**Background**

A government flight-test establishment photographs large areas that crewed aircraft may not cross. It needs a jet reconnaissance drone without crew or landing gear. The drone is carried and released by a transport aircraft, flies a stored route, and comes down by parachute for a helicopter to catch. Seven are wanted each year.

**Goals**

- Cruise at 20,000 m and about 800 km/h.
- Carry at least 500 kg of fuel at a release mass of 2,450 kg; empty mass 1,725 kg.
- Let the camera see at least 35° to each side of straight down.
- On command, or on loss of link or power, stop the engine and start recovery. This must be impossible on the pylon.
- Spend at most USD 500,000 on each airframe's own parts, with tooling spread over 20 aircraft. Engine, camera, parachutes and electronics are bought separately.

**Constraints**

- At most 11.5 m long, 16 m in span and 1.6 m high, to hang under the carrier's wing.
- Loads: 2 g at release mass; full control travel at 2.2 kPa dynamic pressure; 17.8 kN of thrust; 2.5 g under the parachute. On the pylon: full thrust, 0.4 g of braking and 0.5 g to the side. Engine mounts: 1.33 g to the side.
- Air down to −60 °C.
- Supplied engine: turbojet, 345 kg with accessories, 2.19 m long, 600 mm across its flanges, with two side trunnions and a front lug.
- Supplied camera: panoramic, 163 kg, 825 mm long, 610 mm lens with a 170 mm beam, scanning about a fore-and-aft axis.
- Supplied parachutes: a drogue and a main pack.
- Carrier's rack: two bail lugs 762 mm apart, thread 1.75-12 UN to MIL-STD-8591, with sway braces beside them. A pull-away umbilical supplies 28 V.

The designer's answer:

**What sets the sizes**

At 20,000 m the air weighs about 0.088 kg/m³, so 222 m/s gives 2.2 kPa, which is also the control case. With 24 m² of wing, 2,450 kg needs a lift coefficient of 24,000 / (2,200 × 24) = 0.45, which leaves room to climb as fuel burns. I take a span of 14.5 m and chords of about 2.5 m at the root and 0.67 m at the tip. The speed is Mach 0.75, so the section is about 10 % thick and the front spar is swept 31°.

The worst loads are 48 kN of lift at 2 g, 60 kN from the parachute (2.5 × 2,450 × 9.81), and 27 kN forward on the pylon if thrust and braking act together.

**Engine on top, fuel underneath**

The engine could lie inside the body. At 600 mm across it would fill a body 620 mm deep for more than 2 m, just where the fuel must sit if the balance is to hold as it burns. Fuel in the wings would mean sealing every seam. I put the engine in a nacelle on the back. The belly then stays flat for window, aerials and hatches, and five cells holding about 760 litres sit around the centre of gravity. The price is a high thrust line for the elevators to trim, and a carrying structure that must reach over the duct.

Between engine and fuel lies a 1 mm stainless firewall. Lines pass through it in gripping grommets, and strips close its edges. Two 6 mm stainless mounts take the trunnions. Each gets 8.9 kN of thrust, 371 mm above its foot; that moment becomes 8.9 × 371 / 507 = 6.5 kN at each end, on three M8 bolts into a frame. A 4 mm leaf holds the front lug up and sideways and bends as the engine grows. The jet pipe is bolted only to the engine, and its rear slides in a cooling shroud.

For the rack, two arches of 7075 legs and alloy-steel yokes straddle nacelle duct and engine, with threaded wells 762 mm apart. An arch is weak fore and aft, so a leaning steel hoop runs from the rear well to the upper longerons. With 27.4 kN along the aircraft, each leg carries 27.4 / (2 × cos 42.5°) = 18.6 kN, or 52 MPa of direct stress in its 36 × 10 mm foot. It also bends round the engine, which governs and must be worked out.

**A swept wing on a straight body**

Swept spars can't run straight through the body. I could bend them at the middle, but two straight beams of 20 mm 7075 plate are easier to cut and leave the cells their room. The kink is taken by a welded alloy-steel root: plates in the spars, plates on the beams, and a 10 mm rib between them.

At 2 g the lift outside the kink is about 21.8 kN a side, 2.95 m from the middle of the root's bolts, so 64 kN m. Shared evenly by two beams 202 mm deep, that gives about 280 MPa through the bolt holes; 7075-T6 yields near 500 MPa. The rear root plate bears more: 29.7 kN m / cos 25° on 25 × 124 mm is about 510 MPa beside its weld. The weld's strength after tempering must be shown, or the plate thickened. Twelve fitted bolts join each root to each beam. The outermost sees about 30 kN, or 225 MPa on its 13 mm shank. Such a joint must have no play, so beam and plate are reamed together, with a shim peeled to suit. The wings then stay on for good.

Outboard, folded spars, ribs and square-tube stringers are bonded to 2.5 mm skins.

**Moving six surfaces**

Suppose the pressure difference over an aileron is 2.2 kPa at the hinge and falls to nothing at the trailing edge. The hinge moment is then 2,200 × 0.335 / 6 = 123 N m. An 80 mm horn and a 38 mm arm reduce this to about 38 N m at the servo at one end of travel and 47 at the other. The servo is rated at 40 N m and peaks at 68, so it can reach full travel but shouldn't hold it for long. A rudder needs only 12 N m at its hinge. A pushrod and horn would stand out of the thin fin, so a slotted arm drives a pin on the rudder instead. One 249 N m servo turns both elevators, which need less than 40 N m of it.

Each surface hangs on sealed spherical bearings and has a rotary damper. Balance weights would guard better against flutter, but they add mass where I have none to spare. Before it hangs under a crewed transport, flutter must be worked out with any one damper dead, and a surface that fails gets its weights despite the mass.

**Camera and recovery**

The camera stands on rubber mounts over a window 220 mm long and 590 mm wide. The scan axis lies about 190 mm over the outer face at the window's sides; 190 × tan 43° + 85 / cos 43° = 293 mm, so the whole beam passes to about 43° each way.

Two latches hold the tail cone, and two springs of 250 N throw it off. It strips the drogue. Below 4,500 m a barometric switch lets a release fire, and the drogue draws out the main pack. Both pull on a beam of two 8 mm 7075 plates between the tail longerons. All 60 kN on its middle pin gives about 210 MPa in the plates, but 60,000 / (2 × 84) = 357 MPa of shear in the threaded M12 bolt that serves as the pin. An outer pin sees as much if one of the main pack's two risers goes slack. That leaves little to spare in an ordinary class 8.8 bolt. All three must become class 10.9 fitted bolts, 5 mm shorter than the wing's so that their nuts clamp, in reamed holes: 60,000 / (2 × 133) = 226 MPa on a 13 mm shank. The model below has none of the changes I ask for, and can't be released without these bolts, the rack's switch, the new fuel valve, the flutter sum and the other sums I leave open. Carrying the risers forward would let the aircraft hang level, but needs a long covered run and a second strong point. So it hangs nose down, and the buyer must say whether a helicopter can catch it like that.

**Power and lines**

The equipment draws about 35 A and the servos up to 35.5 A, together 70.5 of the junction board's 75 A. Charging the main battery comes on top, and must be worked out and limited. A separate battery feeds the stop and recovery circuit. Latches and release stay dead until an arming switch is set and a loop through the umbilical has parted. A broken wire parts that loop too, so the supply to latches and release must also run through a switch that the rack holds open. Looms run along both sides through grommets in the frames, and wing cables run through holes in the ribs.

**Building seven a year**

Glass laminate would make lighter skins, but every shell would take days of hand lay-up. Pressed skins need tools too, but these can be spread over 20 aircraft. The cost aim decides: body, nacelle, duct and wing skins are pressed from 5052 sheet. Frames, spars and most ribs are cut and folded from the same alloy, with flanges at radii that it bends without cracking. Longerons and stringers are sawn stock. The fuel cells and the nose are rotationally moulded nylon, which needs only simple moulds and gives hollow shapes without seams. The small diverter and the cone's tip are printed.

Frames, lower longerons and beams go into a jig first. Wings, cells, trays, upper longerons and firewall follow, then rear body, forebody and skins. The engine is lowered in next, followed by duct, arches and cowls; the parachutes and the tail cone come last. To change the engine, the blister, the two rear cowls, rear arch and hoop come off. The forebody's shell lifts off after 40 screws for film and camera, and the main battery comes out through the belly.

**Against the brief**

- Size: met. 10.4 m long, 14.5 m in span, 1.44 m high.
- Empty mass: missed. I estimate 1,880 kg, 155 kg over, partly the price of metal skins. Will the buyer accept this, if weighing shows that the fuel still fits the release mass?
- Fuel: to be weighed. That estimate leaves 570 kg at 2,450 kg, but the 70 kg to spare is under 4 % of the empty mass, and any balance weights come out of it. The cells would take about 615 kg.
- Cruise: to be tested. The wing suits it; thrust and drag at height are unproven.
- Camera view: met, about 43° each way.
- 2 g, thrust, parachute and pylon loads: to be tested. Most hand figures leave margin, but the parachute beam's three pins have little until they are replaced, the root's weld and the hoop's bending are open, the wing's beams may not share evenly, and the upper wing skin may buckle between stringers. These need sums before release, then perhaps a stronger hoop, a thicker wing skin or closer stringers.
- Engine mounts at 1.33 g to the side: to be tested, together with the link's bending when hot.
- Full control travel at 2.2 kPa: to be tested. The ailerons rely on the servos' peak torque. Their maker must say how long they can hold 47 N m; a stronger servo is the remedy.
- Stop and recovery: partly met. Latches and release are surely dead on the pylon only once the rack's switch guards them against a broken wire, and the fuel valve still shuts there if its power fails. A valve that stays put without current must replace it, its shutting wire dead on the pylon like the latches'; in flight it then leans on the recovery battery. The boost pump can still stop on the pylon, so a test must show that the engine runs on without it. The sequence is to be tested.
- −60 °C: to be tested, above all the nylon cells and nose. JP-5 can freeze at −46 °C, so the coldest fuel must be estimated, and heated if need be.
- Rack and umbilical: met in spacing, thread and supply voltage. The sway pads' places must be checked against the rack, and the draw on the pylon kept within the socket's 60 A.
- Cost: not costed; parts, tooling and the hours for seven a year must be priced. Pressed sheet, folded parts, sawn stock and simple moulds serve it.

Other weak spots are mine too. I put the centre of gravity only 0.10 to 0.15 m ahead of the neutral point, which must be weighed and flown; balance weights on the tail would eat into it. Flutter rests on the dampers alone. Neither wings nor elevators come off for repair or transport. A long blister on the right side is left empty.

design.py (build123d, millimetres) builds the pieces and their assembly, and ends with product, the parts list, where each made piece names the folder of its shop programs. Its other words: bodies: what moves as one, the first standing still; joins: how the copies of a body hold; joints: a tree, each at 0 in the pose drawn; loops: pins that close a linkage; springs: their two ends; cables: drawn only; order: each copy with the way it comes from, and how far; show: about six seconds of the product at work; yearly: how many are made in a year; spec: the ratings, loads, sizes and flows of such a product; drives: what moves each axis; tools: tool points with their payload; balances: it walks, flies, swims or balances. Part 1 of 7:

FILE: design.py
"""Stations count aft from the tip of the nose, so x = -station; y runs to the left wing; z is the height over the belly."""
import math
from bisect import bisect
from collections import defaultdict
from functools import cache
from itertools import pairwise

from build123d import *

# Rated for 2 g at 2,450 kg, full control travel at 2.2 kPa, 17.8 kN of thrust and 2.5 g under the parachute
# On the pylon it is rated for that thrust, for 0.4 g of braking and for 0.5 g to the side; the engine's mounts for 1.33 g to the side

# ------------------------------------------------------------------ lines of the body and the nacelle
SIDE_LEAN = 13  # the flat sides of body and nacelle
DECK = 620
BOND = 0.15  # adhesive between a skin and what it lies on
CHINE_DRAFT = 0.07
BODY_ROWS = [  # station, half width, belly, chine, top, depth of the shoulder, half flat of the deck, half flat of the belly
    (0, 5, 90, 95, 100, 3, 1, 1),
    (350, 140, 32, 122, 262, 88, 10, 40),
    (740, 254, 8, 135, 374, 135, 18, 110),
    (1200, 338, 0, 135, 470, 160, 25, 180),
    (1800, 408, 0, 135, 556, 178, 32, 245),
    (2570, 470, 0, 135, 612, 190, 45, 305),
    (3130, 498, 0, 135, DECK, 180, 120, 335),
    (3750, 520, 0, 135, DECK, 110, 345, 360),
    (4400, 542, 0, 135, DECK, 55, 400, 382),
    (5500, 562, 0, 135, DECK, 30, 436, 400),
    (6800, 542, 0, 146, DECK, 30, 418, 385),
    (7950, 450, 0, 165, DECK, 55, 322, 318),
    (8620, 366, 36, 165, DECK, 115, 170, 225),
    (9280, 252, 112, 174, 602, 250, 25, 130),
    (9780, 132, 232, 272, 506, 160, 10, 55),
    (10270, 5, 373, 378, 383, 3, 1, 1),
]
NACELLE_ROWS = [  # station, radius of the crown, height of its centre, lower edge
    (3120, 226, 898, 690),
    (3720, 288, 852, DECK + BOND),
    (4400, 346, 830, DECK + BOND),
    (5000, 380, 820, DECK + BOND),
    (5800, 386, 820, DECK + BOND),
    (6800, 368, 820, DECK + BOND),
    (7450, 330, 826, DECK + BOND),
    (7950, 272, 844, DECK + BOND),
    (8230, 218, 872, DECK + BOND),
]
NOSE_JOINT, FRONT_JOINT, DECK_JOINT, TAIL_JOINT, CONE_JOINT, BODY_END = 740, 2570, 4290, 7994, 9280, 10270
LIP_STATION, LIP_DEPTH, LIP_ROUND, LIP_CORNER = 3120, 25, 10, 12
COWL_JOINTS = (LIP_STATION + LIP_DEPTH, 4000, 5600, 8230)
SEAM = 0.5  # each skin stops this far short of a joint line
EDGE_BREAK, SURFACE_EDGE_BREAK = 0.4, 0.3  # the free edges of the fixed skins and of the control surfaces' thinner ones are broken by hand, before painting
BODY_SKIN, CONE_WALL = 2, 4
FILLET_SKIN = 0.8
BLISTER_ROWS = [(5090, 812, 10, 4), (5330, 795, 72, 42), (6200, 715, 76, 46), (7300, 600, 76, 46), (8100, 510, 70, 44), (8650, 465, 58, 38), (8860, 455, 10, 4)]  # station, height, half width, depth
BLISTER_SKIN, BLISTER_FLANGE, BLISTER_MIDDLE = 1, 16, 6800
BLISTER_SCREWS = {"Front cowl": ((5400, -1), (5400, 1)), "Engine cowl": ((6100, 1), (6900, 1)), "Side skin": ((6900, -1), (7700, -1)), "Aft saddle": ((8450, -1),)}  # station, lower or upper flange
SHIELD_TOP, SHIELD_FRONT, SHIELD_TIP, SHIELD_HALF = 700, 8232, 9470, 222
PORT, UMBILICAL_AT = 50, (4520, 790)  # the holes over the lug and the umbilical; the latter's station and height

# ------------------------------------------------------------------ wing, tailplane and fins
SPAN, WING_HEIGHT, ANHEDRAL = 14500, 141, 0.75
WING_SPLICE, PANEL_START, PANEL_DEPTH = 2950, 1965, 340
TAIL_HEIGHT, TAIL_HALF, FIN_LENGTH, FIN_LEAN = 165, 1865, 1300, 12
THICKEST, STRAIGHT_FROM = 0.4, 0.6  # places on the chord of the symmetric aerofoil
FRONT_SPAR, HINGE_LINE, HINGE_REACH = 0.2, 0.72, 70  # places on the chord; from the hinge to the rear spar
SURFACE_SKIN, SURFACE_GAP, SHROUD = 1, 4, 14  # control surfaces; the fixed skin ends this far ahead of the hinge
TRAVEL = 20
WING_RIBS = (600, 1050, 1500, PANEL_START - 12, 2450, 3075, 3500, 4130, 4650, 5170, 5680, 6180, 6700, 7190)
NOSE_RIBS, NOSE_RIB_TIP = (790, *(WING_RIBS[k] for k in (2, 4, 6, 8, 10))), 0.05
TRAILING_RIBS = (790, WING_RIBS[3], WING_SPLICE - 12, WING_RIBS[6])
TAILPLANE_RIBS, FIN_RIBS = (440, 850, 1250, 1640), (150, 680, 950, 1215)
STRINGERS, STRINGER, STRINGER_START = {0.3: "Stringer", 0.4: "Stringer", 0.5: "Stringer", 0.59: "Short stringer"}, (25, 25, 1.5), 570  # by their places on the chord
STRINGER_LENGTHS, STRINGER_NOTCH, STRINGER_TAB = {"Stringer": 4900, "Short stringer": 3350}, (-20, 24), (-8, 16)  # a rib's notch, and its tab under the stringer, along the rib
RIB_HOLES, TAB_LENGTHS, TAB_SAG = (0.25, 0.35, 0.45, 0.545), (20, 120), 0.1  # the third hole carries the servo's cable
SHEAR_TIE = (28, 90)  # a rib that carries air load only has short tabs: length, pitch
KINK, ROOT_RIB, ROOT_HALF, ROOT_HOLES = 440, 10, 88, (7, 140, 90)  # the welded wing root; its rib's holes: number, pitch, diameter
ROOT_PLATES, SPAR_BOLTS = {"front": (15, 1000, ROOT_HALF, 40), "rear": (25, 900, 62, 32)}, (110, 430, 800)  # thick, long, half deep at the root and the tip
BEAM_PLATE, BEAM_PLATE_END, BEAM_BOLTS, BEAM_ROWS = 15, 50, range(75, 396, 64), 62
FITTED_BOLT, ROOT_SHIM = (13, 37.5, 60), 1  # DIN 609 M12: shank, its length, whole length; the shim is peeled to suit the wing, and beam and plate are reamed together
SKIN_STRAP, SKIN_STRAPS = (200, 70), (*RIB_HOLES, 0.635)  # across the joint of the wing's skins, between the stringers
PANEL_STRAPS, PANEL_STRAP_AT = {"Panel front strap": (900, 70), "Panel side strap": (150, 70)}, 135  # under the joints of a trailing edge panel; the side ones lie so far from the edge
NOSE_SPAR, NOSE_SPAR_AT, NOSE_SPAR_REACH = (2, 24, 6.5), 0.02, 0.92  # a channel that ties the skins at the leading edge: thickness, flange at the inner end, neck; its place on the chord; cosine of the flanges' slope
EDGE_STRIP, NOSE_STRIP = (1, 4.6), 32  # the wedge in a trailing edge: thinnest, thickest; half the angle of the strip in a control surface's nose
SPAR_SPLICE, SPLICE_PLATE, SPLICE_BOLTS, SPLICE_PITCH = 3220, (280, 84, 12), (25, 70, 115), 24
BEAM, BEAM_HALF, BEAM_BOTTOM, BEAM_TOP, BEAM_HOLE = 20, 425, 48, 250, 60
JOINER, JOINER_NOSE, JOINER_REACH, JOINER_HEIGHT, JOINER_BOLTS, JOINER_PITCH = (20, 20), 28, 340, 28, (90, 165, 240, 315), 30  # tailplane spar joiners
JOINER_FLAT, KEEL = 8, (20, 84)
CORNER_STATIONS, CORNER, CORNER_BOLT = (9434, 9544), (20, 36), 20  # fin corner fittings: thick, half deep
DOUBLER, DOUBLER_ENDS = 12, {"Tailplane": (9330, 9566), "Fin": (9400, 9636)}  # on the ribs at that corner
PAD, PAD_HOLE, SERVO_DOORS = (44, 24, 5), 11, {"Wing": ((130, 285), (78, 245), (195, 262)), "Fin": ((74, 202), (-172, 35), (116, 182))}  # in the hinge's frame: edges across and along it, pads

# ------------------------------------------------------------------ hinges, servos and links
BEARINGS = {12: (22, 7, 10, 18), 20: (35, 12, 16, 29)}  # ISO 12240-1 GE12 and GE20: outside, ring width, ball width, ball
BEARING_GRIP, LEAD_IN, TUBE_PLAY = 0.02, 0.5, 0.04  # the hinge tubes are ground so much under the bearings' bore
BRACKETS = {12: (12, 16, 17, 9), 20: (15, 24, 22, 12)}  # thickness, head radius, half base, half pitch of the screws
SURFACE_RIB, HORN_RIB, NOTCH, HINGE_INSET, HINGE_PORT = 6, 8, 11, 80, (36, 32)  # a port for the key to a bracket's screws: diameter, and how far ahead of the spar
SERVOS = {  # width, length, depth, shaft from the near end, half pitch of the screws across, screw, shaft across flats, shoulder, end
    "small": (59, 122, 142, 24, 20, 5, 14, 8, 18),
    "large": (89, 180, 226, 45, 32, 8, 24, 56, 114),
    "throttle": (28, 102, 69, 51, 0, 4, 8, 4, 14),
}
HEXAGON_PLAY = 0.1  # arms and coupling are broached so much over the flats, as an ISO 691 socket, and set on their shafts with retaining compound against backlash
SERVO_EDGE, ARM_THICKNESS, SPACER, SPACER_SIZES, BALL_WIDTH = 10, 10, 5, (11, 8.2), 12
HINGE_WALLS, DAMPER_PLAY = {12: 2, 20: 4}, 0.25  # the damper's shaft is so much under the tube's raw bore
DAMPER, DAMPER_SCREWS, DAMPER_PIN = (30, 22, 14), (24, 37), (3, 3.5)  # against flutter: diameter, length, width of its lug; ahead of the hinge; the rotor's pin, and how far it is from the bracket
AILERON_HORN, AILERON_ARM, AILERON_SERVO = 80, 38, (255, -20)  # the shaft lies so far ahead of and above the hinge
RUDDER_TILLER, RUDDER_SERVO, RUDDER_SLOT, TILLER_PIN = 68, 98, (29, 43), 8
ELEVATOR_HORN, ELEVATOR_ARM, HORN_PLATE, HORN_Y, ARM_Y, SERVO_BRACKET = 120, 50, 6, 65, 19, 4
BRACKET_Y, BRACKET_SCREW_Y, BRACKET_SCREWS = 81, 107, (252, 282)  # the elevator servo's bracket
ROD_END_REACH, ROD_ENGAGED, ROD_THREAD, JAM_NUT = 36, 12, 22, 4
ROD_LENGTH = math.hypot(AILERON_SERVO[0], AILERON_HORN - AILERON_ARM + AILERON_SERVO[1])  # from ball to ball

# ------------------------------------------------------------------ body structure
FRAME, FRAME_FLANGE, FRAME_CLEAR, RIVET_AT, RIVET = 3, 32, 11, 21, 5
CAMERA_FRAMES, TANK_FRAME, ENGINE_FRAMES, DECK_ARCH, DROGUE_FRAME = (1040, 1240, 2120), 3770, (5657, 6167, 6750, 7340, 7935), 8300, 9415
OPENING, OPENING_MARGIN, MAIN_OPENING = (75, 420), 130, (270, 150)  # lower and upper edge; over the wing: lower edge, half width
CHANNEL, CHANNEL_WALL, CHANNEL_HOLES = 40, 4, 24
LONGERONS = {"lower": (270, BODY_SKIN + BOND), "upper": (310, 468), "nose": (190, 10), "camera": (190, 10), "tail": (200, 468)}  # y of the web's outer face, z of the underside
CHINE_STRAP, CHINE_STRAPS, BUTT_STRAP, BUTT_STRAPS = (26, 22), {"Nose": (780, 2530), "Body": (5280, 8130)}, (104, 260), {DECK_JOINT: 410, TAIL_JOINT: 330}  # the last: station, height
SHELL_SCREWS, SHELL_JOINT_SCREWS, CLINCH_HOLES = (range(850, 2500, 200), 15, 200), (260, 322, 384), {4: 5.4, 5: 6.4}  # stations, over the chine, height on the frames; heights
CROWN_BAND, BAND_SCREWS, BELLY_STRAP = (2490, 2660), (2510, (30, 120, 210, 290)), (7943, 8045, 28)  # across the front joint: stations; station and y; across the tail joint: stations, and how far under the chine
DOORS = {"Equipment": (320, 240, 3), "Elevator servo": (200, 190, 2), "Power bay": (320, 140, 2)}  # long, high, pads an edge
BODY_DOORS = {"Side skin": ("Equipment", ((6470, 300), (7055, 306))), "Aft saddle": ("Elevator servo", ((8465, 385),)), "Front saddle": ("Power bay", ((2860, 345),))}  # on the left: station, height
HATCHES = {"Battery hatch": (430, 370, (2865,)), "Fuel hatch": (160, 200, (3778, 4392, 5142, 5658))}  # flush in the belly: long, wide, stations
HATCH_LANDS = {"Battery hatch": (414, 44, (0,), (-195, -65, 65, 195)), "Fuel hatch": (24, 90, (-60, 60), (0,))}  # long, wide, places along the hatch, screws along the land
HATCH_SCREW, DRAIN = (7.8, 8), (8, 160, 95)  # head and length; a drain: diameter, y, and how far ahead of each frame of the fuel bay
FIREWALL, FIREWALL_START, WELL_HALF, POST_TOP, COWL_SCREWS = 1, 4270, 321, 706, (646, 685)
FIREWALL_HOLES = {"umbilical": (4460, -400, 10), "pylon loop": (4500, -370, 6), "generator": (4540, -400, 14), "throttle": (4540, 400, 6),  # station, y, and the line that its grommet grips
                  "fuel": (6290, 215, 16), "sensors": (6290, -215, 6), "bleed air": (6220, -130, 10)}
CLOSING_STRIP = (0.8, 5, 32, 40)  # along the firewall's edge, bedded in fireproof sealant: thickness, inset from the side, width, length of its ends
GROMMET_LIP, FIREWALL_LIP, RIVET_NUT = (4, 2.5), (2, 1.5), (7, 10, 1, 14.5, 5.5)  # width and thickness; the nut: shank, head, its thickness, length, thread
LOOM_HEIGHT, LOOM_OVER_DOORS, LOOM_INSET, LOOM_HOLE, CABLE_PITCH = 300, 450, 66, 64, 19
LUG_SPACING, LUG_THICKNESS, LUG_HALF, LEG_THICKNESS, LEG_RADII = 762, 15, 135, 10, (238, 335)  # 30 inch suspension
LUG_WELL, LUG_THREAD, LUG_SUNK = (62, 45), (44.45, 25.4 / 12), 5.5  # MIL-STD-8591 wells, 1.75-12 UN; the rack's bail lugs are screwed in through the cowl for carriage and hoisting
SWAY_PAD, SWAY_ANGLE = (60, 40, 6), 15  # under the cowl, where the rack's sway braces bear
LUG_BOLTS, LUG_TIP, LEG_BOLTS, LEG_FOOT, LEG_ANKLE = ((68, 1131), (195, 1057)), (245, 1055), ((346, 545), (346, 660)), 520, 585
BRACE, BRACE_SLOPE, BRACE_WIDTH, BRACE_CROWN, BRACE_WRAP = 10, 42.5, (36, 46), 95, 10  # thickness; it points at the rear lug's eye; at the foot and beside the engine; ahead of the well, and round it
BRACE_EAR, BRACE_FOOT, BRACE_BOLTS, BRACE_NUT_PLATE = (6, 25, 45), (4298, 4425, 40, 6), (4315, 4355), 64  # thickness, margin round the bolts, height inboard; stations, width, thickness; stations; length
JOINT_BOLTS, JOINT_INSET, NOSE_SCREWS, PITOT = (((125, 30), (20, 588)), (190, 344, 372, 400)), 22, ((150, 70), (110, 270)), (6, 95, 770)  # y and z, and heights at the side; the pitot tube: diameter, height, length
CELLS = {"Front": (500, 400, 325, (3235, 3820)), "Middle": (660, 440, 365, (4440,)), "Rear": (430, 440, 365, (5185, 5700))}  # length, half width below and above, stations
CELL_TOP, CELL_WALL, CELL_ROUND, CELL_PORTS, CELL_PORT, CELL_FLOOR, FLOOR_BOLTS = 464, 5, 40, (125, 395), 20, 3, (range(3853, 4300, 62), -66)  # the last: stations, height on the root rib
FILLER, FILLER_HEIGHT, FILLER_NECK, VENT, HAND_HOLE = 4770, 56, 40, (6222, 120, 13), 110
UNION, UNION_LENGTHS, DIP_TUBE = (50, 46, 40), (27, 25, 15), (45, 64)  # the lower ports: spigot, barb, bore; outside, inside, socket; the dip tube's bend and the height of its mouth
ISOLATOR, TRAY, TRAY_LIP, TRAY_END = (40, 30), 5, 34, 30
BATTERY_PLATE, BATTERY_SCREWS, BATTERY_ROOM = (340, 308), (140, 142), 3  # the battery hangs in its tray, and comes out through the belly
BEARER, BEARER_BOLTS, BEARER_RAIL_BOLT = (4, 280, 40, 98), ((90, 78), (240, 78)), 26  # an angle that hangs the camera's rails on a frame: thickness, half length, leg, top
SNUBBER, SNUBBER_WASHER, CRADLE_EAR = (12, 9, 34), (24, 8.4, 2), (56, 17, 18)  # catches the camera after 3 mm; the ear: from the isolator, radius, hole
CHUTE_FLOOR, CHUTE_DECK, DECK_SCREWS, HORN_BAY = 225, (3, 150), (122, 200), (95, 8850)  # the deck: thickness, half width; the slot for the horns: half width, end
CHUTE_PACK, CHUTE_TROUGH, CHUTE_STOP = (8880, 9385, 148, 85, 540), (40, 480), (3, 8877, 36, 124)  # stations, half width below and above, top; for the drogue's riser: width, floor; thickness, station, feet, their screws
DROGUE_PACK, DROGUE_EARS = (400, 372, 118, 70), (136, 24, 4)  # length, height, radii; from its middle, width, thickness
RISER_BEAM, RISER_BOLTS, RISER_PINS, SPOOL = (8640, 8740, 194, 8), (8668, 8712), (8700, (-55, 0, 55)), (32, 12.5)  # two plates in the tail longerons: stations, half span, thickness; the middle pin holds the drogue release
RELEASE = (8745, 8835, 40, 30)  # stations, width, height
EJECTOR_AT, EJECTOR_SPRING, EJECTOR_ROD, EJECTOR_SEAT = (188, 215), (3, 28, 29, 260, 120), (20, 280), (66, 34, 6)  # y, z; wire, outside, coils, free and fitted length: 250 N each
EJECTOR_POSTS, EJECTOR_TUBE = 24, (10, 7)
CONE_GAP, CONE_PINS, CONE_PIN, CONE_TIP = 7, ((157, 380), (-157, 380), (0, 165), (0, 567)), 12, 10040  # the first two are latched
LATCH_STROKE, LATCH_AT, LATCH_PIN, LATCH_PLAY, LATCH_SCREWS = 22, 16, 6, 0.6, (28, 72)
FORMERS, FORMER = {"Inlet cowl": (3900,), "Front cowl": (4760,), "Engine cowl": (6450, 7050)}, (4, 25)

# ------------------------------------------------------------------ engine, camera and equipment
# Engine, radar and computers lie so far forward that the centre of gravity is ahead of the neutral point, full or empty.
THRUST_LINE, ENGINE_FACE, TRUNNION_STATION, TRUNNION_Y = 880, 4497, (sum(ENGINE_FRAMES[:2]) + FRAME) / 2, 312
INLET_RADIUS, PIPE_RADIUS, PIPE_WALL, PIPE_ENDS, TROUGH = 223.6, 176, 1, (ENGINE_FACE + 2190, 8290, 8720), (50, 15)  # the pipe: front, top and bottom lip; half the trough's angle at these lips
ENGINE_OUTSIDE = [(0, INLET_RADIUS), (50, INLET_RADIUS), (60, 232), (860, 215), (1000, 285), (1400, 290), (1620, 280), (1850, 255), (2130, PIPE_RADIUS), (2190, PIPE_RADIUS)]  # behind its face, radius
ENGINE_INSIDE = [(0, 220), (60, 220), (860, 205), (1020, 275), (1560, 270), (1640, 245), (1850, 245), (2130, 168), (2190, 168)]
ENGINE_FLANGES, ENGINE_HUBS = [(56, 245), (300, 243), (866, 245), (1415, 300), (1628, 292), (1856, 266)], (100, 1930)
ENGINE_STAGES = [(190, 110, 214), (330, 122, 211), (470, 134, 208), (610, 146, 205), (750, 158, 203), (1690, 165, 242), (1790, 165, 242)]  # behind its face, root, tip
SHROUD_RADIUS, SHROUD_ENDS, SADDLES, PIPE_SADDLE, SADDLE = 200, (6800, 8228), (6900, 7680), 7880, (3, 130)
PIPE_FLANGE, PIPE_BOLTS, PIPE_LOBES, BAFFLE, BLANKET = (204, 12, 5), (191, 12), (6, 24, 7), (1.5, 7), (7890, 8220, 8)  # radius, the engine's and the pipe's thickness; radius, number; number, width, band; thickness, inset; stations, thickness
DUCT_WALL, DUCT_DRAFT, DUCT_END, SLEEVE, SLEEVE_SQUEEZE = 2, 3, ENGINE_FACE - 5, (ENGINE_FACE - 45, 85, 5), 0.8
DUCT_ROWS = [(3145, 205, 898, 711, 18), (3500, 206, 896, 703, 50), (4340, 221, THRUST_LINE, 659, 220), (4540, 221, THRUST_LINE, 659, 220)]  # station, radius, centre, floor, corner
DUCT_RINGS, DUCT_RING = (3290, 3450, 3620, 3800, 4000, 4220), (8, 14)  # against the engine's suction: stations; thickness, depth
MOUNT, MOUNT_FOOT, MOUNT_BOLTS, NUT_PLATE, MOUNT_EAR_BOLTS = 6, 400, (-160, 0, 160), (360, 20, 10), (345, (541, 566, 591))  # the last: y, heights
LINK, LINK_FOOT, LINK_EYE, LINK_MARGIN = (50, 4), (75, 462), 600, 22  # width of the engine's lug, thickness; y and z of the bolts in the frame; z of the one in the engine
GEARBOX, ACCESSORY_Y, ACCESSORY_Z, ACCESSORY_BOLTS, THROTTLE_POST = (ENGINE_FACE + 380, 120), 215, 612, 46, 34
ACCESSORIES = {"generator": (260, 55), "fuel control": (160, 55)}  # length, radius
FLOOR_END, FLOOR_DROP, DIVERTER = 3560, 50, (3200, 3520, 160)
SHIELD, SHIELD_SCREWS = 1.5, 60
CAMERA_AXIS, CAMERA_ENDS, CAMERA_TOP, BARREL, LENS_STATION = 195, (1280, 2105), 395, (1380, 1930, 160), 1770
CRADLES, CRADLE, CAMERA_FEET = {"nose": 1325, "camera": 2038}, (80, 376), 110  # the longerons and the station of each
WINDOW, GLASS, WINDOW_GASKET, GASKET_ROOM, WINDOW_FRAME, WINDOW_SILL = (220, 590), 6, 2, 1.6, 10, 15  # the opening passes the lens's whole beam to 43 degrees each way
GLASS_LAP, FRAME_LAP, WINDOW_STUDS = (12, 8), (38, 16), (26, (80, 205))  # beyond the opening, lengthwise and across; the studs: beyond it, y
AERIALS = {"Doppler aerial": (2345, 300, 220), "Telemetry aerial": (1480, 120, 120), "Command aerial": (7520, 240, 240), "Beacon aerial": (7780, 120, 120)}  # flush in the belly: station, length, width
AERIAL_LAP, RADAR_HEIGHT = 22, 185
UNIT_FOOT, PUMP_INLET = 7, 70
BOARD, BOARD_HOLES, BOARD_LIFT, COVER_LIFT, COVER = (180, 140, 1.6), (84, 64), 15, 40, (200, 160, 1)
UNITS = {  # what it is, length, width, height, kg
    "Inertial platform": ("inertial navigation platform 28 V 150 W", 340, 230, 250, 38),
    "Air data computer": ("air data computer 28 V 25 W with pitot and static sensors", 170, 200, 170, 8),
    "Camera control": ("camera control and heater unit 28 V 240 W", 190, 200, 190, 12),
    "Main battery": ("nickel-cadmium aircraft battery 24 V 40 Ah with thermal switch and 80 A fuse", 320, 250, 240, 38),
    "Contactor box": ("battery master and external power contactors 28 V 100 A in a box, worked through the umbilical", 56, 220, 90, 1.2),
    "Fuel pump": ("fuel boost pump 28 V 120 W", 170, 120, 190, 5),
    "Fuel filter": ("fuel filter 10 micron", 150, 100, 210, 2),
    "Fuel valve": ("fuel shut-off valve 28 V 20 W, shut without current", 130, 80, 120, 1.5),
    "Telemetry set": ("telemetry transmitter 28 V 80 W", 150, 300, 230, 15),
    "Command receiver": ("command receiver 28 V 20 W", 300, 150, 170, 9),
    "Doppler radar": ("Doppler navigation radar 28 V 130 W", 380, 240, 210, 26),
    "Navigation computer": ("navigation computer 28 V 110 W", 380, 200, 210, 24),
    "Tracking beacon": ("radar tracking beacon 28 V 30 W", 220, 130, 120, 4),
    "Recovery battery": ("nickel-cadmium battery 24 V 7 Ah with thermal switch and 7.5 A fuse", 240, 140, 160, 8),
    "Tank pressure valve": ("tank pressure regulator for bleed air, 0.05 bar, with relief, inward and float vent valves", 150, 100, 190, 1.8),
    "Arming switch": ("off, safe and arm switch, two poles, 28 V 10 A, with safety pin", 110, 80, 120, 0.6),
    "Barometric switch": ("barometric switch 28 V 5 A, shuts below 4,500 m", 110, 80, 90, 0.5),
}
PEGS = {"M5 terminals": (), "M4 terminals": (),  # from the edge, aside
        **{f"Mega-Fit {pins}": ((8.6, 0),) for pins in (2, 4)}, "Mega-Fit 6": ((8.6, 5.7), (8.6, -5.7)),
        **{f"Mini-Fit {pins}": ((6.6, 0),) for pins in (2, 4)}, **{f"Mini-Fit {pins}": tuple((6.6, side * 1.05 * (pins - 2)) for side in (1, -1)) for pins in (6, 8, 10)},
        **{f"Micro-Fit {pins}": ((4.7, 0),) for pins in (2, 4, 6)}, **{f"Micro-Fit {pins}": tuple((4.7, side * (0.75 * pins - 3.65)) for side in (1, -1)) for pins in (8, 10, 12, 16)}}
BOARDS = {  # each plug: at the front (1) or the rear (-1) edge, how far to the left, and its kind; but for the M5 terminals, no two on a board are alike
    "Junction board": {"generator": (1, -42, "M5 terminals"), "battery": (1, -24, "M5 terminals"), "umbilical": (1, -6, "M4 terminals"), "front feed": (1, 8, "Mega-Fit 2"), "rear feed": (1, 21, "Mega-Fit 4"),
                       "autopilot": (1, 43, "Micro-Fit 16"), "right aileron": (-1, -50, "Mini-Fit 6"), "right rudder": (-1, -32, "Micro-Fit 8"), "elevator": (-1, -12, "Mega-Fit 6"),
                       "throttle": (-1, 6, "Micro-Fit 6"), "left rudder": (-1, 25, "Micro-Fit 10"), "left aileron": (-1, 47, "Mini-Fit 8")},
    "Autopilot board": {"junction": (1, -30, "Micro-Fit 16"), "sensors": (1, 20, "Micro-Fit 4"), "navigation": (-1, -20, "Micro-Fit 6"), "radio": (-1, 20, "Micro-Fit 8")},
    "Sequencer board": {"bus": (1, -46, "Mega-Fit 2"), "valve": (1, -22, "Micro-Fit 2"), "pump": (1, 2, "Mini-Fit 2"), "pylon loop": (1, 24, "Micro-Fit 4"), "radios": (1, 45, "Micro-Fit 8"),
                        "latch": (-1, -44, "Mini-Fit 6"), "release": (-1, -14, "Micro-Fit 6"), "switches": (-1, 14, "Mini-Fit 8"), "battery": (-1, 44, "Mini-Fit 4")},
}
TRAYS = {  # station, length, width, what it stands on, and what stands on it: ahead of and left of its middle
    "Telemetry tray": (1156, 160, 400, "nose", {"Telemetry set": (0, 0)}),
    "Sensor tray": (2345, 380, 800, "camera", {"Inertial platform": (0, 0), "Navigation computer": (0, 283), "Air data computer": (100, -283), "Camera control": (-90, -283)}),
    "Power tray": (2865, 450, 644, "lower", {"Main battery": (0, 0), "Contactor box": (194, 0), "Junction board": (0, 225), "Autopilot board": (0, -225)}),
    "Fuel tray": (6470, 430, 660, "lower", {"Fuel pump": (105, 0), "Fuel filter": (-90, 62), "Fuel valve": (-90, -62), "Tank pressure valve": (80, 228)}),
    "Recovery tray": (7055, 430, 700, "lower", {"Recovery battery": (0, 75), "Sequencer board": (0, -245), "Command receiver": (60, -80), "Barometric switch": (-155, -80), "Tracking beacon": (60, 225), "Arming switch": (-115, 225)}),
}

LEAN = math.radians(SIDE_LEAN)
X, Y, Z = Vector(1, 0, 0), Vector(0, 1, 0), Vector(0, 0, 1)
UP, DOWN = (Align.CENTER, Align.CENTER, Align.MIN), (Align.CENTER, Align.CENTER, Align.MAX)


def steps(first, last, count):
    return [first + (last - first) * k / count for k in range(count + 1)]


def solve(miss, low, high):
    """Where miss changes its sign between low and high."""
    rising = miss(high) > miss(low)
    for _ in range(40):
        middle = (low + high) / 2
        low, high = (low, middle) if (miss(middle) > 0) == rising else (middle, high)
    return middle


def faired(rows, station):
    """The sizes at a station, on fair curves that pass through the rows and never overshoot them."""
    rates = [[(v - u) / (b[0] - a[0]) for u, v in zip(a[1:], b[1:])] for a, b in pairwise(rows)]
    slopes = [rates[0], *([2 * p * q / (p + q) if p * q > 0 else 0 for p, q in zip(a, b)] for a, b in pairwise(rates)), rates[-1]]
    k = min(max(bisect([row[0] for row in rows], station) - 1, 0), len(rows) - 2)
    run = rows[k + 1][0] - rows[k][0]
    t = (station - rows[k][0]) / run
    return [(1 + 2 * t) * (1 - t) ** 2 * a + t * (1 - t) ** 2 * run * p + t * t * (3 - 2 * t) * b + t * t * (t - 1) * run * q
            for a, b, p, q in zip(rows[k][1:], rows[k + 1][1:], slopes[k], slopes[k + 1])]


def parabola(a, b, c, t):
    return a * (1 - t) ** 2 + b * (2 * t * (1 - t)) + c * t * t


def other_side(point):
    return Vector(point.X, -point.Y, point.Z)


def closed(*chains):
    """One wire of the chains of edges, each joined to the next by a straight line."""
    edges = []
    for chain, following in zip(chains, chains[1:] + chains[:1]):
        edges += [*chain, Edge.make_line(chain[-1] @ 1, following[0] @ 0)]
    return Wire(edges)


def back(chain):
    return [edge.reversed() for edge in reversed(chain)]


def lofted(section, first, last, pitch=75):
    """A smooth solid through the sections between two stations."""
    return Solid.make_loft([section(s) for s in steps(first, last, max(round(abs(last - first) / pitch), 6))])


def side_point(station, z, inset=0):
    """On the flat left side of the body."""
    half, _, chine, *_ = faired(BODY_ROWS, station)
    return Vector(-station, half - (z - chine) * math.tan(LEAN) - inset / math.cos(LEAN), z)


def shoulder(station, inset=0):
    """Start, corner and end of the parabola from the left side to the deck."""
    *_, top, depth, flat, _ = faired(BODY_ROWS, station)
    return side_point(station, top - depth - inset * math.sin(LEAN), inset), side_point(station, top - inset, inset), Vector(-station, flat, top - inset)


def bilge(station, inset=0):
    """Start, corner and end of the parabola from the left chine to the belly."""
    half, belly, chine, *_, flat = faired(BODY_ROWS, station)
    return Vector(-station, half - inset, chine), Vector(-station, half - inset - (chine - belly - inset) * CHINE_DRAFT, belly + inset), Vector(-station, flat, belly + inset)


def arch(foot, curve):
    """From the left foot over a parabola, across the flat and down to the right foot."""
    right = [other_side(p) for p in reversed(curve)]
    middle = [Edge.make_bezier(*curve), Edge.make_line(curve[2], right[0]), Edge.make_bezier(*right)]
    return [Edge.make_line(foot, curve[0]), *middle, Edge.make_line(right[2], other_side(foot))] if foot else middle


def upper_line(station, inset=0, beyond=0):
    """The body above the chine; beyond carries the sides on past it."""
    return arch(side_point(station, faired(BODY_ROWS, station)[2] - beyond, inset), shoulder(station, inset))


def lower_line(station, inset=0, beyond=0):
    """The body below the chine."""
    curve = bilge(station, inset)
    return arch(curve[0] + Vector(0, CHINE_DRAFT, 1) * beyond if beyond else None, curve)


def whole_line(station, inset=0):
    curve = bilge(station, inset)
    return Wire([*arch(curve[0], shoulder(station, inset)), *back(arch(None, curve))])


def half_width(station, z):
    """Of the body, below its shoulder."""
    curve = bilge(station)
    return side_point(station, z).Y if z >= curve[0].Z else parabola(*curve, solve(lambda t: parabola(*curve, t).Z - z, 0, 1)).Y


def top_height(station, y):
    curve = shoulder(station)
    return parabola(*curve, solve(lambda t: parabola(*curve, t).Y - abs(y), 0, 1)).Z if abs(y) > curve[2].Y else curve[2].Z


def cowl_point(station, z, inset=0):
    """On the flat left side of the nacelle."""
    radius, centre, _ = faired(NACELLE_ROWS, station)
    return Vector(-station, (radius - inset) / math.cos(LEAN) + (centre - z) * math.tan(LEAN), z)


def cowl_line(station, inset=0, beyond=0):
    radius, centre, edge = faired(NACELLE_ROWS, station)
    foot, knee = cowl_point(station, edge - beyond, inset), cowl_point(station, centre + (radius - inset) * math.sin(LEAN), inset)
    crown = Edge.make_three_point_arc(knee, (-station, 0, centre + radius - inset), other_side(knee))
    return [Edge.make_line(foot, knee), crown, Edge.make_line(other_side(knee), other_side(foot))]


def shell(line, first, last, wall, pitch=75):
    """A skin of one thickness under a line of the body or the nacelle, between two joints."""
    return lofted(lambda s: closed(line(s), back(line(s, wall))), first + SEAM, last - SEAM, pitch)


def prism(face, way, reach=3000):
    """A flat outline carried both ways through the work."""
    return Solid.extrude(face.translate(way * -reach), way * (2 * reach))


def outline(*points):
    return Face(Wire.make_polygon(points))


def bore(at, way, diameter, depth):
    return Solid.make_cylinder(diameter / 2, depth, Plane(at, z_dir=way))


def skin_section(outer, inner, size=EDGE_BREAK):
    """Between the outer and the inner line, with both corners of the trailing edge broken."""
    def broken(line, other):
        start, end = line[-1] @ 0, line[-1] @ 1
        corner = end - (line[-1] % 1) * size
        return [*line[:-1], Edge.make_line(start, corner), Edge.make_line(corner, end + (other[-1] @ 1 - end).normalized() * size)]
    return closed(broken(outer, inner), back(broken(inner, outer)))


class Panel:
    """A straight-tapered flying surface in its own frame: x forward, y along the span, z through its thickness."""

    def __init__(self, place, root, tip, thickness, skin, spar, spar_flange, rib, rib_flange):
        self.place, self.root, self.tip, self.thickness = place, root, tip, thickness
        self.skin, self.spar, self.spar_flange, self.rib, self.rib_flange = skin, spar, spar_flange, rib, rib_flange

    def point(self, y, u):
        """On the chord plane, at the share u of the chord."""
        (y0, nose0, tail0), (y1, nose1, tail1) = self.root, self.tip
        inner, outer = nose0 + (tail0 - nose0) * u, nose1 + (tail1 - nose1) * u
        return Vector(-inner - (outer - inner) * (y - y0) / (y1 - y0), y, 0)

    def chord(self, y):
        return self.point(y, 0).X - self.point(y, 1).X

    def half(self, y, u):
        """Half the thickness: an elliptic nose, a parabola, and a straight run to the trailing edge."""
        rise, edge = self.thickness / 2 * self.chord(y), self.skin + BOND / 2
        if u < THICKEST:
            return (rise + edge) * math.sqrt(max(1 - (1 - u / THICKEST) ** 2, 0))
        bend = STRAIGHT_FROM - THICKEST
        fall = rise / (bend * (2 - THICKEST - STRAIGHT_FROM))
        return edge + (rise - fall * (u - THICKEST) ** 2 if u < STRAIGHT_FROM else 2 * fall * bend * (1 - u))

    def height(self, x, y):
        return self.half(y, (self.point(y, 0).X - x) / self.chord(y))

    def under(self, point, depth, side=1):
        """Over (side 1) or under (side -1) a point of the chord plane, depth inside the outer face."""
        x, y = point.X, point.Y
        slope = math.hypot(self.height(x + 0.5, y) - self.height(x - 0.5, y), self.height(x, y + 0.5) - self.height(x, y - 0.5))
        return Vector(x, y, side * (self.height(x, y) - depth * math.hypot(1, slope)))

    def bonded(self, point, side=1):
        return self.under(point, self.skin + BOND, side)

    def line(self, y, inset=0, side=1, seam=0):
        """Half the aerofoil, from the nose, or so far short of it, to the trailing edge."""
        shares = [THICKEST * (1 - math.cos(a)) for a in steps(0, math.pi / 2, 12)] + steps(THICKEST, STRAIGHT_FROM, 4)[1:] + [1]
        points, ways = [], []
        for u in shares:
            way = Vector(-1e-5 * self.chord(y), 0, self.half(y, u + 1e-5) - self.half(y, u)).normalized() if u else Z
            sweep = (self.point(y + 1, u) - self.point(y, u)).X
            inward = Vector(-way.Z, 0, way.X) * (inset * math.hypot(1, way.Z * sweep)) if u < 1 else Z * (-inset / abs(way.X))
            p = self.point(y, u) + Z * self.half(y, u) + inward
            points.append(Vector(p.X, y, side * p.Z))
            ways.append(Vector(way.X, 0, side * way.Z))
        knots = steps(0, math.pi / 2, 12) + [math.pi / 2 + (u - THICKEST) / THICKEST for u in shares[13:-1]]
        speeds = [ways[0] * (points[1] - points[0]).dot(ways[0]) / math.sin(knots[1]), ways[-1] * THICKEST * self.chord(y)]
        return [Edge.make_spline([points[0] + ways[0] * seam, *points[1:-1]], speeds, parameters=knots, scale=False), Edge.make_line(*points[-2:])]

    def cover(self, first, last, side):
        """The upper or lower skin between two places on the span."""
        return Solid.make_loft([skin_section(self.line(y, 0, side, BOND), self.line(y, self.skin, side, BOND)) for y in (first, last)], ruled=True)

    def hinge(self, y):
        """A frame on the hinge line: x forward and square to it, y along it."""
        way = (self.point(1, HINGE_LINE) - self.point(0, HINGE_LINE)).normalized()
        return Plane(self.point(y, HINGE_LINE), x_dir=way.cross(Z), z_dir=Z)

    def root_edge(self, side):
        """Where the upper or lower face runs into the body, as points in the panel's frame."""
        def on_face(y, u):
            return self.point(y, u) + Z * side * self.half(y, u)

        def miss(y, u):
            p = self.place.from_local_coords(on_face(y, u))
            return p.Y - half_width(-p.X, p.Z)
        return [on_face(solve(lambda y: miss(y, u), 100, 700), u) for u in (1 - math.cos(a) for a in steps(0, math.pi / 2, 14))]


def rolled(y, z, angle):
    """A frame turned about the fore-and-aft axis."""
    return Plane((0, y, z), x_dir=X, z_dir=Z.rotate(Axis.X, angle))


# root and tip: place on the span, stations of the leading and the trailing edge; then thickness, gauges and flanges
WING = Panel(rolled(0, WING_HEIGHT, -ANHEDRAL), (500, 2700, 5205), (SPAN / 2, 7170, 7835), 0.095, skin=2.5, spar=4, spar_flange=(76, 22), rib=2.5, rib_flange=24)
TAILPLANE = Panel(rolled(0, TAIL_HEIGHT, 0), (300, 8075, 9230), (TAIL_HALF, 9125, 10040), 0.12, skin=1.5, spar=2, spar_flange=(24, 18), rib=1.5, rib_flange=18)
FIN = Panel(rolled(TAIL_HALF, TAIL_HEIGHT, 90 + FIN_LEAN), (0, *TAILPLANE.tip[1:]), (FIN_LENGTH, 9905, 10400), 0.12, skin=1.5, spar=2, spar_flange=(24, 18), rib=1.5, rib_flange=18)
SURFACES = {WING: (3750, 3150), TAILPLANE: (480, 1440), FIN: (320, 960)}  # aileron, elevator, rudder: start on the span, length along the hinge
PANELS, CONTROLS = {WING: "Wing", TAILPLANE: "Tailplane", FIN: "Fin"}, {WING: "Aileron", TAILPLANE: "Elevator", FIN: "Rudder"}
MITRE = (90 - FIN_LEAN) / 2  # between the chord planes and the joint of tailplane and fin
TIP_CAP = 6
FILLET_RISE = {WING: 38, TAILPLANE: 18}
NOSE_SPARS = {"Wing inner nose spar": (WING, 520, 2750), "Wing middle nose spar": (WING, 2752, 4950), "Wing outer nose spar": (WING, 4952, 7150),
              "Tailplane nose spar": (TAILPLANE, 465, 1825), "Fin nose spar": (FIN, 45, 1280)}
FIXED_EDGES = {"Wing inner edge strip": (WING, 580, 3555), "Wing outer edge strip": (WING, 6545, 7225), "Tailplane edge strip": (TAILPLANE, 1650, 1850), "Fin edge strip": (FIN, 15, 210)}


# ------------------------------------------------------------------ features that many pieces share
def bend_radius(thickness):
    return math.ceil((1.25 if thickness < 6 else 2) * thickness)


def flange(web, thickness, a, b, c, width, inside, neck=16, taper=0):
    """A flange bent up from a web. Its outer face holds a and b, which lie in the web's plane, and c; inside is a point on the web. It is taper narrower at b."""
    normal, along = web.z_dir, (b - a).normalized()
    way = ((c - a) - along * (c - a).dot(along)).normalized()
    if way.dot(normal) < 0:
        a, b, normal = a + way * (thickness / way.dot(normal)), b + way * (thickness / way.dot(normal)), -normal
    out = along.cross(normal) * (-1 if along.cross(normal).dot(inside - a) > 0 else 1)
    angle, outer = math.atan2(way.dot(normal), way.dot(out)), bend_radius(thickness) + thickness
    setback = outer * math.tan(angle / 2)
    centre = a - out * setback + normal * outer

    def face(radius):
        arc = Edge.make_circle(radius, Plane(centre, x_dir=-normal, z_dir=along * math.copysign(1, along.dot(out.cross(normal)))), 0, math.degrees(angle))
        return [Edge.make_line(arc @ 0 - out * (neck - setback), arc @ 0), arc, Edge.make_line(arc @ 1, arc @ 1 + way * (width - setback))]
    strip = Solid.extrude(Face(closed(face(outer), back(face(outer - thickness)))), b - a)
    if taper:
        slant, edge = (b - a - way * taper) * 0.01, [a + way * width, b + way * (width - taper)]
        strip = strip.cut(prism(outline(edge[0] - slant, edge[1] + slant, edge[1] + slant + way * 2 * width, edge[0] - slant + way * width), along.cross(way), 2 * thickness))
    return strip


def bonded_tab(web, thickness, surface, first, last, width, inside, way=1, neck=16, taper=0):
    """A flange that lies under a skin; surface(place, offset) is a point on the bond line, so far out of the web's plane."""
    a, b = surface(first, 0), surface(last, 0)
    along = (b - a).normalized()
    out = along.cross(web.z_dir) * (-1 if along.cross(web.z_dir).dot(inside - a) > 0 else 1)
    c = min(surface(first, way * width), surface(last, way * (width - taper)), key=lambda p: (p - a).dot(out) / abs((p - a).dot(web.z_dir)))
    return flange(web, thickness, a, b, c, width, inside, neck, taper)


def tapped(at, way, size, pitch, depth):
    """A blind tapped hole with the drill's run-out."""
    core, drilled = size - pitch, depth + 3 * pitch
    point = Solid.make_cone(core / 2, 0, core / 2 / math.tan(math.radians(59)), Plane(at + way * drilled, z_dir=way))
    return bore(at, way, size, depth).fuse(bore(at, way, core, drilled), point)


def hole_at(seat, diameter, depth=12):
    """A hole under a screw's seat."""
    return bore(seat.origin + seat.z_dir, -seat.z_dir, diameter, depth + 1)


def seat(at, way):
    return Plane(Vector(at), z_dir=way)


def within(outer, inner):
    return Plane(outer.location * inner.location)


def shifted(x, y, z):
    return Plane((x, y, z), x_dir=X, z_dir=Z)


def sided(point, side):
    return point if side > 0 else other_side(point)


def sided_seat(place, side):
    return seat(sided(place.origin, side), sided(place.z_dir, side))


def behind(place, depth):
    """The seat of a nut on the far side of what a screw passes through."""
    return seat(place.origin - place.z_dir * depth, -place.z_dir)


def mirrored(part, side):
    return part if side > 0 else mirror(part, Plane.XZ)


# ------------------------------------------------------------------ spars and ribs
@cache
def spar_plane(panel, spar):
    """The outer face of a spar's web: x runs outward along it, z points the way of its flanges."""
    if spar == "front":
        start = panel.point(0, FRONT_SPAR)
        way = (panel.point(1, FRONT_SPAR) - start).normalized()
        return Plane(start, x_dir=way, z_dir=way.cross(Z))
    hinge = panel.hinge(0)
    start = hinge.origin + hinge.x_dir * (HINGE_REACH + panel.spar)
    return Plane(start - hinge.y_dir * (start.Y / hinge.y_dir.Y), x_dir=hinge.y_dir, z_dir=-hinge.x_dir)


def on_spar(panel, spar, y, depth=0):
    """The point of the chord plane at y that lies so deep behind the web's outer face."""
    plane = spar_plane(panel, spar)
    start = plane.origin + plane.z_dir * depth
    return start + plane.x_dir * ((y - start.Y) / plane.x_dir.Y)


def surface_frame(panel):
    return panel.hinge(SURFACES[panel][0])


def hinge_size(panel):
    return 20 if panel is TAILPLANE else 12


def hinge_places(panel):
    """Along the hinge, from the control surface's inner end."""
    length = SURFACES[panel][1]
    return {WING: (110, length / 2, length - HINGE_INSET), TAILPLANE: (-380, -16, length + 16), FIN: (60, length - HINGE_INSET)}[panel]


def bracket_seats(panel, place):
    return [seat(surface_frame(panel).from_local_coords((HINGE_REACH + panel.spar, place, way * BRACKETS[hinge_size(panel)][3])), surface_frame(panel).x_dir) for way in (1, -1)]


def hinge_ports(panel):
    """In the wing's lower and the fin's outer skin; the innermost bracket is reached through the servo's door."""
    spots = [surface_frame(panel).from_local_coords((HINGE_REACH + panel.spar + HINGE_PORT[1], place, 0)) for place in hinge_places(panel)[1:]]
    return [seat(panel.under(p, 0, -1), (panel.under(p + Y, 0, -1) - panel.under(p - Y, 0, -1)).cross(panel.under(p + X, 0, -1) - panel.under(p - X, 0, -1))) for p in spots]


def root_seats(panel, spar):
    """The screws that hold a spar to its root fittings."""
    plane = spar_plane(panel, spar)
    if panel is WING:
        return [seat(root_plate_plane(spar).from_local_coords((place, 0, -WING.spar - BOND)), -plane.z_dir) for place in SPAR_BOLTS]
    way = plane.z_dir * (-1 if spar == "front" else 1)
    return [seat(joiner_apex(spar) + way * panel.spar + plane.x_dir * place + Z * (side * JOINER_HEIGHT), way) for side in (1, -1) for place in JOINER_BOLTS]


def joiner_apex(spar):
    return on_spar(TAILPLANE, spar, 0, TAILPLANE.spar if spar == "front" else 0)


SPAR_ENDS = {(WING, "front"): (480, 7220), (WING, "rear"): (480, 7232), (TAILPLANE, "front"): (40, 1770), (TAILPLANE, "rear"): (45, 1815), (FIN, "front"): (85, 1280), (FIN, "rear"): (368, 1284)}


@cache
def make_spar(panel, spar, length=None):
    """A tapered channel. The wing's comes in an inner and an outer length."""
    plane = spar_plane(panel, spar)
    ends = [on_spar(panel, spar, y) for y in SPAR_ENDS[panel, spar]]
    clear = bend_radius(panel.spar) + panel.spar + 1.5
    (x0, h0), (x1, h1) = [(plane.to_local_coords(p).X, panel.bonded(p).Z - clear) for p in ends]
    with BuildPart() as part:
        with BuildSketch(plane):
            Polygon((x0, -h0), (x1, -h1), (x1, h1), (x0, h0), align=None)
        extrude(amount=panel.spar)
        wide, narrow = panel.spar_flange
        add([bonded_tab(plane, panel.spar, lambda x, off: panel.under(plane.from_local_coords((x, 0, off)), panel.skin, side), x0 + 8, x1 - 8, wide, ends[0], taper=wide - narrow) for side in (1, -1)])
        if panel is not FIN:
            add([hole_at(s, 12.5 if panel is WING else 8.5) for s in root_seats(panel, spar)], mode=Mode.SUBTRACT)
        if spar == "rear":
            add([hole_at(s, 6.6) for place in hinge_places(panel) for s in bracket_seats(panel, place)], mode=Mode.SUBTRACT)
        if length:
            add([hole_at(s, 8.5) for s in splice_seats(spar)], mode=Mode.SUBTRACT)
            way = plane.x_dir * (1 if length == "outer" else -1)
            split(bisect_by=Plane(splice_plane(spar).origin + way * SEAM, z_dir=way))
    return part.part


def nose_spar(name):
    """Its place, with x along it and y rearward, and its length."""
    panel, first, last = NOSE_SPARS[name]
    a, b = (panel.point(y, NOSE_SPAR_AT) for y in (first, last))
    return Plane(a, x_dir=b - a, z_dir=Z), round((b - a).length)


@cache
def make_nose_spar(name):
    """Its flanges taper with the chord, so that they lie on the skins from end to end."""
    (panel, first, last), (place, length), (thickness, width, neck) = NOSE_SPARS[name], nose_spar(name), NOSE_SPAR
    web, taper = Plane(Vector(), x_dir=X, z_dir=Y), round(width * (1 - panel.chord(last) / panel.chord(first)), 1)

    def bond_line(x, y, side=1):
        return Vector(x, y, panel.under(place.from_local_coords((x, y, 0)), panel.skin + BOND / 5, side).Z)
    h0, h1 = (round(bond_line(x, 0).Z - neck + 1.5, 1) for x in (0, length))
    with BuildPart() as part:
        with BuildSketch(web):
            Polygon((0, -h0), (length, -h1), (length, h1), (0, h0), align=None)
        extrude(amount=thickness)
        add([bonded_tab(web, thickness, lambda x, y: bond_line(x, NOSE_SPAR_REACH * y, side), 10, length - 10, width, Vector(), neck=neck, taper=taper) for side in (1, -1)])
    return part.part


def splice_plane(spar):
    """Inside the channel, on the web."""
    plane = spar_plane(WING, spar)
    return Plane(on_spar(WING, spar, SPAR_SPLICE, WING.spar), x_dir=plane.x_dir, z_dir=plane.z_dir)


SPLICE_SCREWS = [(way * along, side * SPLICE_PITCH, 0) for way in (1, -1) for along in SPLICE_BOLTS for side in (1, -1)]


def splice_seats(spar):
    plane = splice_plane(spar).offset(-WING.spar)
    return [seat(plane.from_local_coords(p), -plane.z_dir) for p in SPLICE_SCREWS]


@cache
def make_splice_plate():
    with BuildPart() as part:
        with BuildSketch():
            RectangleRounded(*SPLICE_PLATE[:2], 10)
            with Locations(*SPLICE_SCREWS):
                Circle(8 / 2, mode=Mode.SUBTRACT)
        extrude(amount=SPLICE_PLATE[2])
    return part.part


def cap_width(y):
    """Of the wing spars' flanges."""
    wide, narrow = WING.spar_flange
    return wide + (narrow - wide) * (y - KINK) / (SPAN / 2 - KINK)


def rib_margin(panel):
    return panel.skin + bend_radius(panel.rib) + panel.rib + (4 if panel is WING else 3)

def rib(panel, front, rear, spars, holes=(), notches=(), bare=(0, 0), way=1, ties=False):
    """A web between two points of the chord plane, with tabs under the skins and the stringers, and on the spars.

    holes: along it, up, across; notches: along it; bare: lengths at its ends that have no tabs; ties: short tabs, not a close row."""
    length, ahead = (rear - front).length, (rear - front).normalized()
    web = Plane(front, x_dir=ahead, z_dir=ahead.cross(Z))
    first, last = (8 if spars[0] else 0), length - (9 if spars[1] else 0)
    middle, margin = front + ahead * (length / 2), rib_margin(panel)

    def half(x):
        p = web.from_local_coords((x, 0, panel.rib))
        return panel.under(p, margin).Z
    with BuildPart() as part:
        with BuildSketch(web):
            with BuildLine():
                for side in (1, -1):
                    Spline([(x, side * half(x)) for x in steps(first, last, 10)])
                for x in (first, last):
                    Line((x, half(x)), (x, -half(x)))
            make_face()
            for x in notches:
                with Locations(*((x + sum(STRINGER_NOTCH) / 2, side * half(x)) for side in (1, -1))):
                    RectangleRounded(STRINGER_NOTCH[1] - STRINGER_NOTCH[0], 2 * STRINGER[1], 3, mode=Mode.SUBTRACT)
        extrude(amount=panel.rib)
        tabs, stops = [], [first + 10 + bare[0], *(x + shift for x in notches for shift in (-STRINGER[0], STRINGER[0] + 10)), last - 6 - bare[1]]
        for x in notches:
            tabs += [bonded_tab(web, panel.rib, lambda x, off: panel.under(web.from_local_coords((x, 0, off)), panel.skin + STRINGER[1] + 1.5 * BOND, side), x + STRINGER_TAB[0], x + STRINGER_TAB[1],
                                panel.rib_flange, middle, way, margin + 4) for side in (1, -1)]
        for start, end in zip(stops[::2], stops[1::2]):
            bow = abs(half(start) + half(end) - 2 * half((start + end) / 2)) / 2
            count = min(max(math.ceil(math.sqrt(bow / TAB_SAG)), math.ceil((end - start) / TAB_LENGTHS[1])), max(int((end - start + 8) / (TAB_LENGTHS[0] + 8)), 1))
            for a, b in pairwise(steps(start - 4, end + 4, max(round((end - start) / SHEAR_TIE[1]), 1) if ties else count)):
                gap = max((b - a - SHEAR_TIE[0]) / 2 * ties, 4)
                tabs += [bonded_tab(web, panel.rib, lambda x, off: panel.under(web.from_local_coords((x, 0, off)), panel.skin + BOND / 3, side), a + gap, b - gap, panel.rib_flange, middle, way, margin + 4) for side in (1, -1)]
        for spar, end, x, turn in zip(spars, (front, rear), (first, last), (-1, 1)):
            if spar:
                rise = Z * min(half(x) - 7, 60)
                tabs.append(flange(web, panel.rib, end - rise, end + rise, end + spar_plane(panel, spar).x_dir * turn, panel.rib_flange, middle))
        add(tabs)
        for x, z, diameter in holes:
            add(bore(front + ahead * x + Z * z - web.z_dir, web.z_dir, diameter, panel.rib + 2), mode=Mode.SUBTRACT)
    return part.part


def lightening(panel, y, front, shares):
    return [(front.X - panel.point(y, u).X, 0, round(min(1.2 * (panel.half(y, u) - rib_margin(panel) - 8), 0.07 * panel.chord(y) * 4 / len(shares)))) for u in shares]


def stringer_ends(share):
    way = (WING.point(1, share) - WING.point(0, share)).normalized()
    return WING.point(STRINGER_START, share), WING.point(STRINGER_START, share) + way * STRINGER_LENGTHS[STRINGERS[share]]


CORNER_CABLE = sum(CORNER_STATIONS) / 2


@cache
def make_box_rib(panel, y):
    """Between the spars. The ribs at the corner of tailplane and fin take the corner fittings' screws."""
    front, rear = on_spar(panel, "front", y, -BOND), on_spar(panel, "rear", y, -BOND)
    notches = [front.X - WING.point(y, u).X for u in STRINGERS if panel is WING and y < stringer_ends(u)[1].Y + 20]
    holes = lightening(panel, y, front, RIB_HOLES if notches else (0.32, 0.48))
    at_corner = (panel, y) in ((TAILPLANE, TAILPLANE_RIBS[-1]), (FIN, FIN_RIBS[0]))
    if at_corner:
        holes = [(front.X + s, z * CORNER_BOLT, 8.5) for s in CORNER_STATIONS for z in (1, -1)] + [(front.X + CORNER_CABLE, 0, 36)]
    return rib(panel, front, rear, ("front", None if at_corner and panel is FIN else "rear"), holes, notches, way=-1 if at_corner and panel is TAILPLANE else 1, ties=not at_corner)


def on_root_plate(spar, y):
    return y < root_plate_plane(spar).from_local_coords((ROOT_PLATES[spar][1], 0, 0)).Y


def channel_floor(spar, y):
    """What a nose rib or a trailing rib is bonded to: the spar's web, or the root plate on it."""
    return on_spar(WING, spar, y, WING.spar + BOND + (ROOT_PLATES[spar][0] + BOND) * on_root_plate(spar, y))


@cache
def make_nose_rib(y):
    """Square to the front spar."""
    rear, ahead = channel_floor("front", y), spar_plane(WING, "front").z_dir
    length = solve(lambda d: (rear + ahead * d).X - WING.point((rear + ahead * d).Y, NOSE_RIB_TIP).X, 0, 600)
    hole = round(min(WING.half(y, 0.125) - rib_margin(WING), length / 3))
    return rib(WING, rear + ahead * length, rear, (None, "front"), [(length / 2, 0, hole)], bare=(0, cap_width(y) + 4))


@cache
def make_trailing_rib(y):
    front, rear = channel_floor("rear", y), WING.point(y, 0.88)
    return rib(WING, front, rear, ("rear", None), lightening(WING, y, front, (0.76,)), bare=(1.1 * cap_width(y) + 16, 0))


def servo_place(panel):
    """The flange of a control surface's servo, in the hinge's frame: z is its shaft, x runs along its case."""
    if panel is WING:
        return Plane((AILERON_SERVO[0], HORN_RIB + 2 * SPACER + BALL_WIDTH + SERVOS["small"][8], AILERON_SERVO[1]), x_dir=-X, z_dir=-Y)
    return Plane((RUDDER_SERVO, -4 - SERVOS["small"][8], 0), x_dir=X, z_dir=Y)


def servo_screws(size):
    _, length, _, shaft, across, *_ = SERVOS[size]
    return [(x, y) for x in (SERVO_EDGE - shaft, length - SERVO_EDGE - shaft) for y in sorted({across, -across})]


@cache
def make_servo_rib(panel, side=1):
    """Square to the hinge; the servo hangs on it by its flange."""
    frame, servo = surface_frame(panel), servo_place(panel)
    place = servo.origin.Y - (panel.rib if panel is WING else 0)
    rear = frame.from_local_coords((HINGE_REACH + panel.spar + BOND if panel is WING else 64, place, 0))
    reach = AILERON_SERVO[0] + 36 - HINGE_REACH if panel is WING else solve(lambda d: spar_plane(panel, "front").to_local_coords(rear + frame.x_dir * d).Z + BOND, 0, 800)
    front = rear + frame.x_dir * reach
    spots = [(servo.from_local_coords(p), d) for p, d in [((0, 0), 24), *((p, 5.5) for p in servo_screws("small"))]]
    holes = [(frame.to_local_coords(front).X - p.X, p.Z, d) for p, d in spots]
    if panel is WING:
        return mirrored(rib(panel, front, rear, (None, "rear"), holes, bare=(135, 0)), side)
    return rib(panel, front, rear, ("front", None), holes, bare=(0, 135))


@cache
def make_stringer(name):
    with BuildPart() as part:
        with BuildSketch(Plane.YZ):
            Rectangle(*STRINGER[:2])
            Rectangle(*(size - 2 * STRINGER[2] for size in STRINGER[:2]), mode=Mode.SUBTRACT)
        extrude(amount=STRINGER_LENGTHS[name])
    return part.part


def stringer_place(share, side):
    start, end = [WING.bonded(p, side) for p in stringer_ends(share)]
    way = (end - start).normalized()
    normal = (WING.bonded(start + X, side) - WING.bonded(start - X, side)).cross(way).normalized()
    return Plane(start - normal * (side * STRINGER[1] / 2), x_dir=way, z_dir=normal)


def skin_strap_place(share, side):
    start, end = [WING.bonded(WING.point(WING_SPLICE + reach, share), side) for reach in (-SKIN_STRAP[0], SKIN_STRAP[0])]
    way = (end - start).normalized()
    a, b = (WING.under(WING.point(WING_SPLICE, share) + way.cross(Z) * (edge * SKIN_STRAP[1] / 2), WING.skin + BOND / 5, side) for edge in (1, -1))
    normal = (a - b).cross(way).normalized()
    return Plane((a + b) / 2 - normal * (side * WING.skin / 2), x_dir=way, z_dir=normal)


@cache
def make_strap(size, thickness):
    """Bonded across a butt joint of two skins."""
    with BuildPart() as part:
        with BuildSketch():
            RectangleRounded(*size, 10)
        extrude(amount=thickness / 2, both=True)
    return part.part


# ------------------------------------------------------------------ root and corner fittings
def root_plate_plane(spar):
    """The face that is bonded in the spar's channel. The plate's square end meets the root rib aslant, which leaves a groove for the weld."""
    plane = spar_plane(WING, spar)
    start = on_spar(WING, spar, KINK + ROOT_RIB + max(-plane.z_dir.Y, 0) * ROOT_PLATES[spar][0], WING.spar + BOND)
    return Plane(start, x_dir=plane.x_dir, z_dir=plane.z_dir)


@cache
def make_root_plate(spar):
    thickness, length, root, tip = ROOT_PLATES[spar]
    with BuildPart() as part:
        with BuildSketch() as sketch:
            Polygon((0, -root), (length, -tip), (length, tip), (0, root), align=None)
            fillet(sketch.vertices().group_by(Axis.X)[-1], 20)
            with Locations(*((place, 0) for place in SPAR_BOLTS)):
                Circle(6, mode=Mode.SUBTRACT)
        extrude(amount=thickness)
    return part.part


def beam_station(spar):
    """Of the centre beam's front face."""
    return -on_spar(WING, spar, KINK, WING.spar).X - (0 if spar == "front" else BEAM)


def beam_plate_plane(spar):
    """In the wing's frame, on the plate's rear face; x runs along the span."""
    return Plane((-beam_station(spar) - (BEAM + ROOT_SHIM + BEAM_PLATE) * (spar == "rear"), 0, 0), x_dir=Y, z_dir=X)


BEAM_SCREWS = [(y, side * BEAM_ROWS) for y in BEAM_BOLTS for side in (1, -1)]


@cache
def make_beam_plate(thickness=BEAM_PLATE, hole=FITTED_BOLT[0]):
    """Or the shim under it."""
    with BuildPart() as part:
        with BuildSketch() as sketch:
            with Locations((BEAM_PLATE_END, 0)):
                Rectangle(KINK - BEAM_PLATE_END, 2 * ROOT_HALF, align=(Align.MIN, Align.CENTER))
            fillet(sketch.vertices().group_by(Axis.X)[0], 16)
            with Locations(*((y, 0) for y in BEAM_BOLTS[:4:2])), Locations((BEAM_BOLTS.step / 2, 0)):
                Circle(32, mode=Mode.SUBTRACT)
            with Locations(*BEAM_SCREWS):
                Circle(hole / 2, mode=Mode.SUBTRACT)
        extrude(amount=thickness)
    return part.part
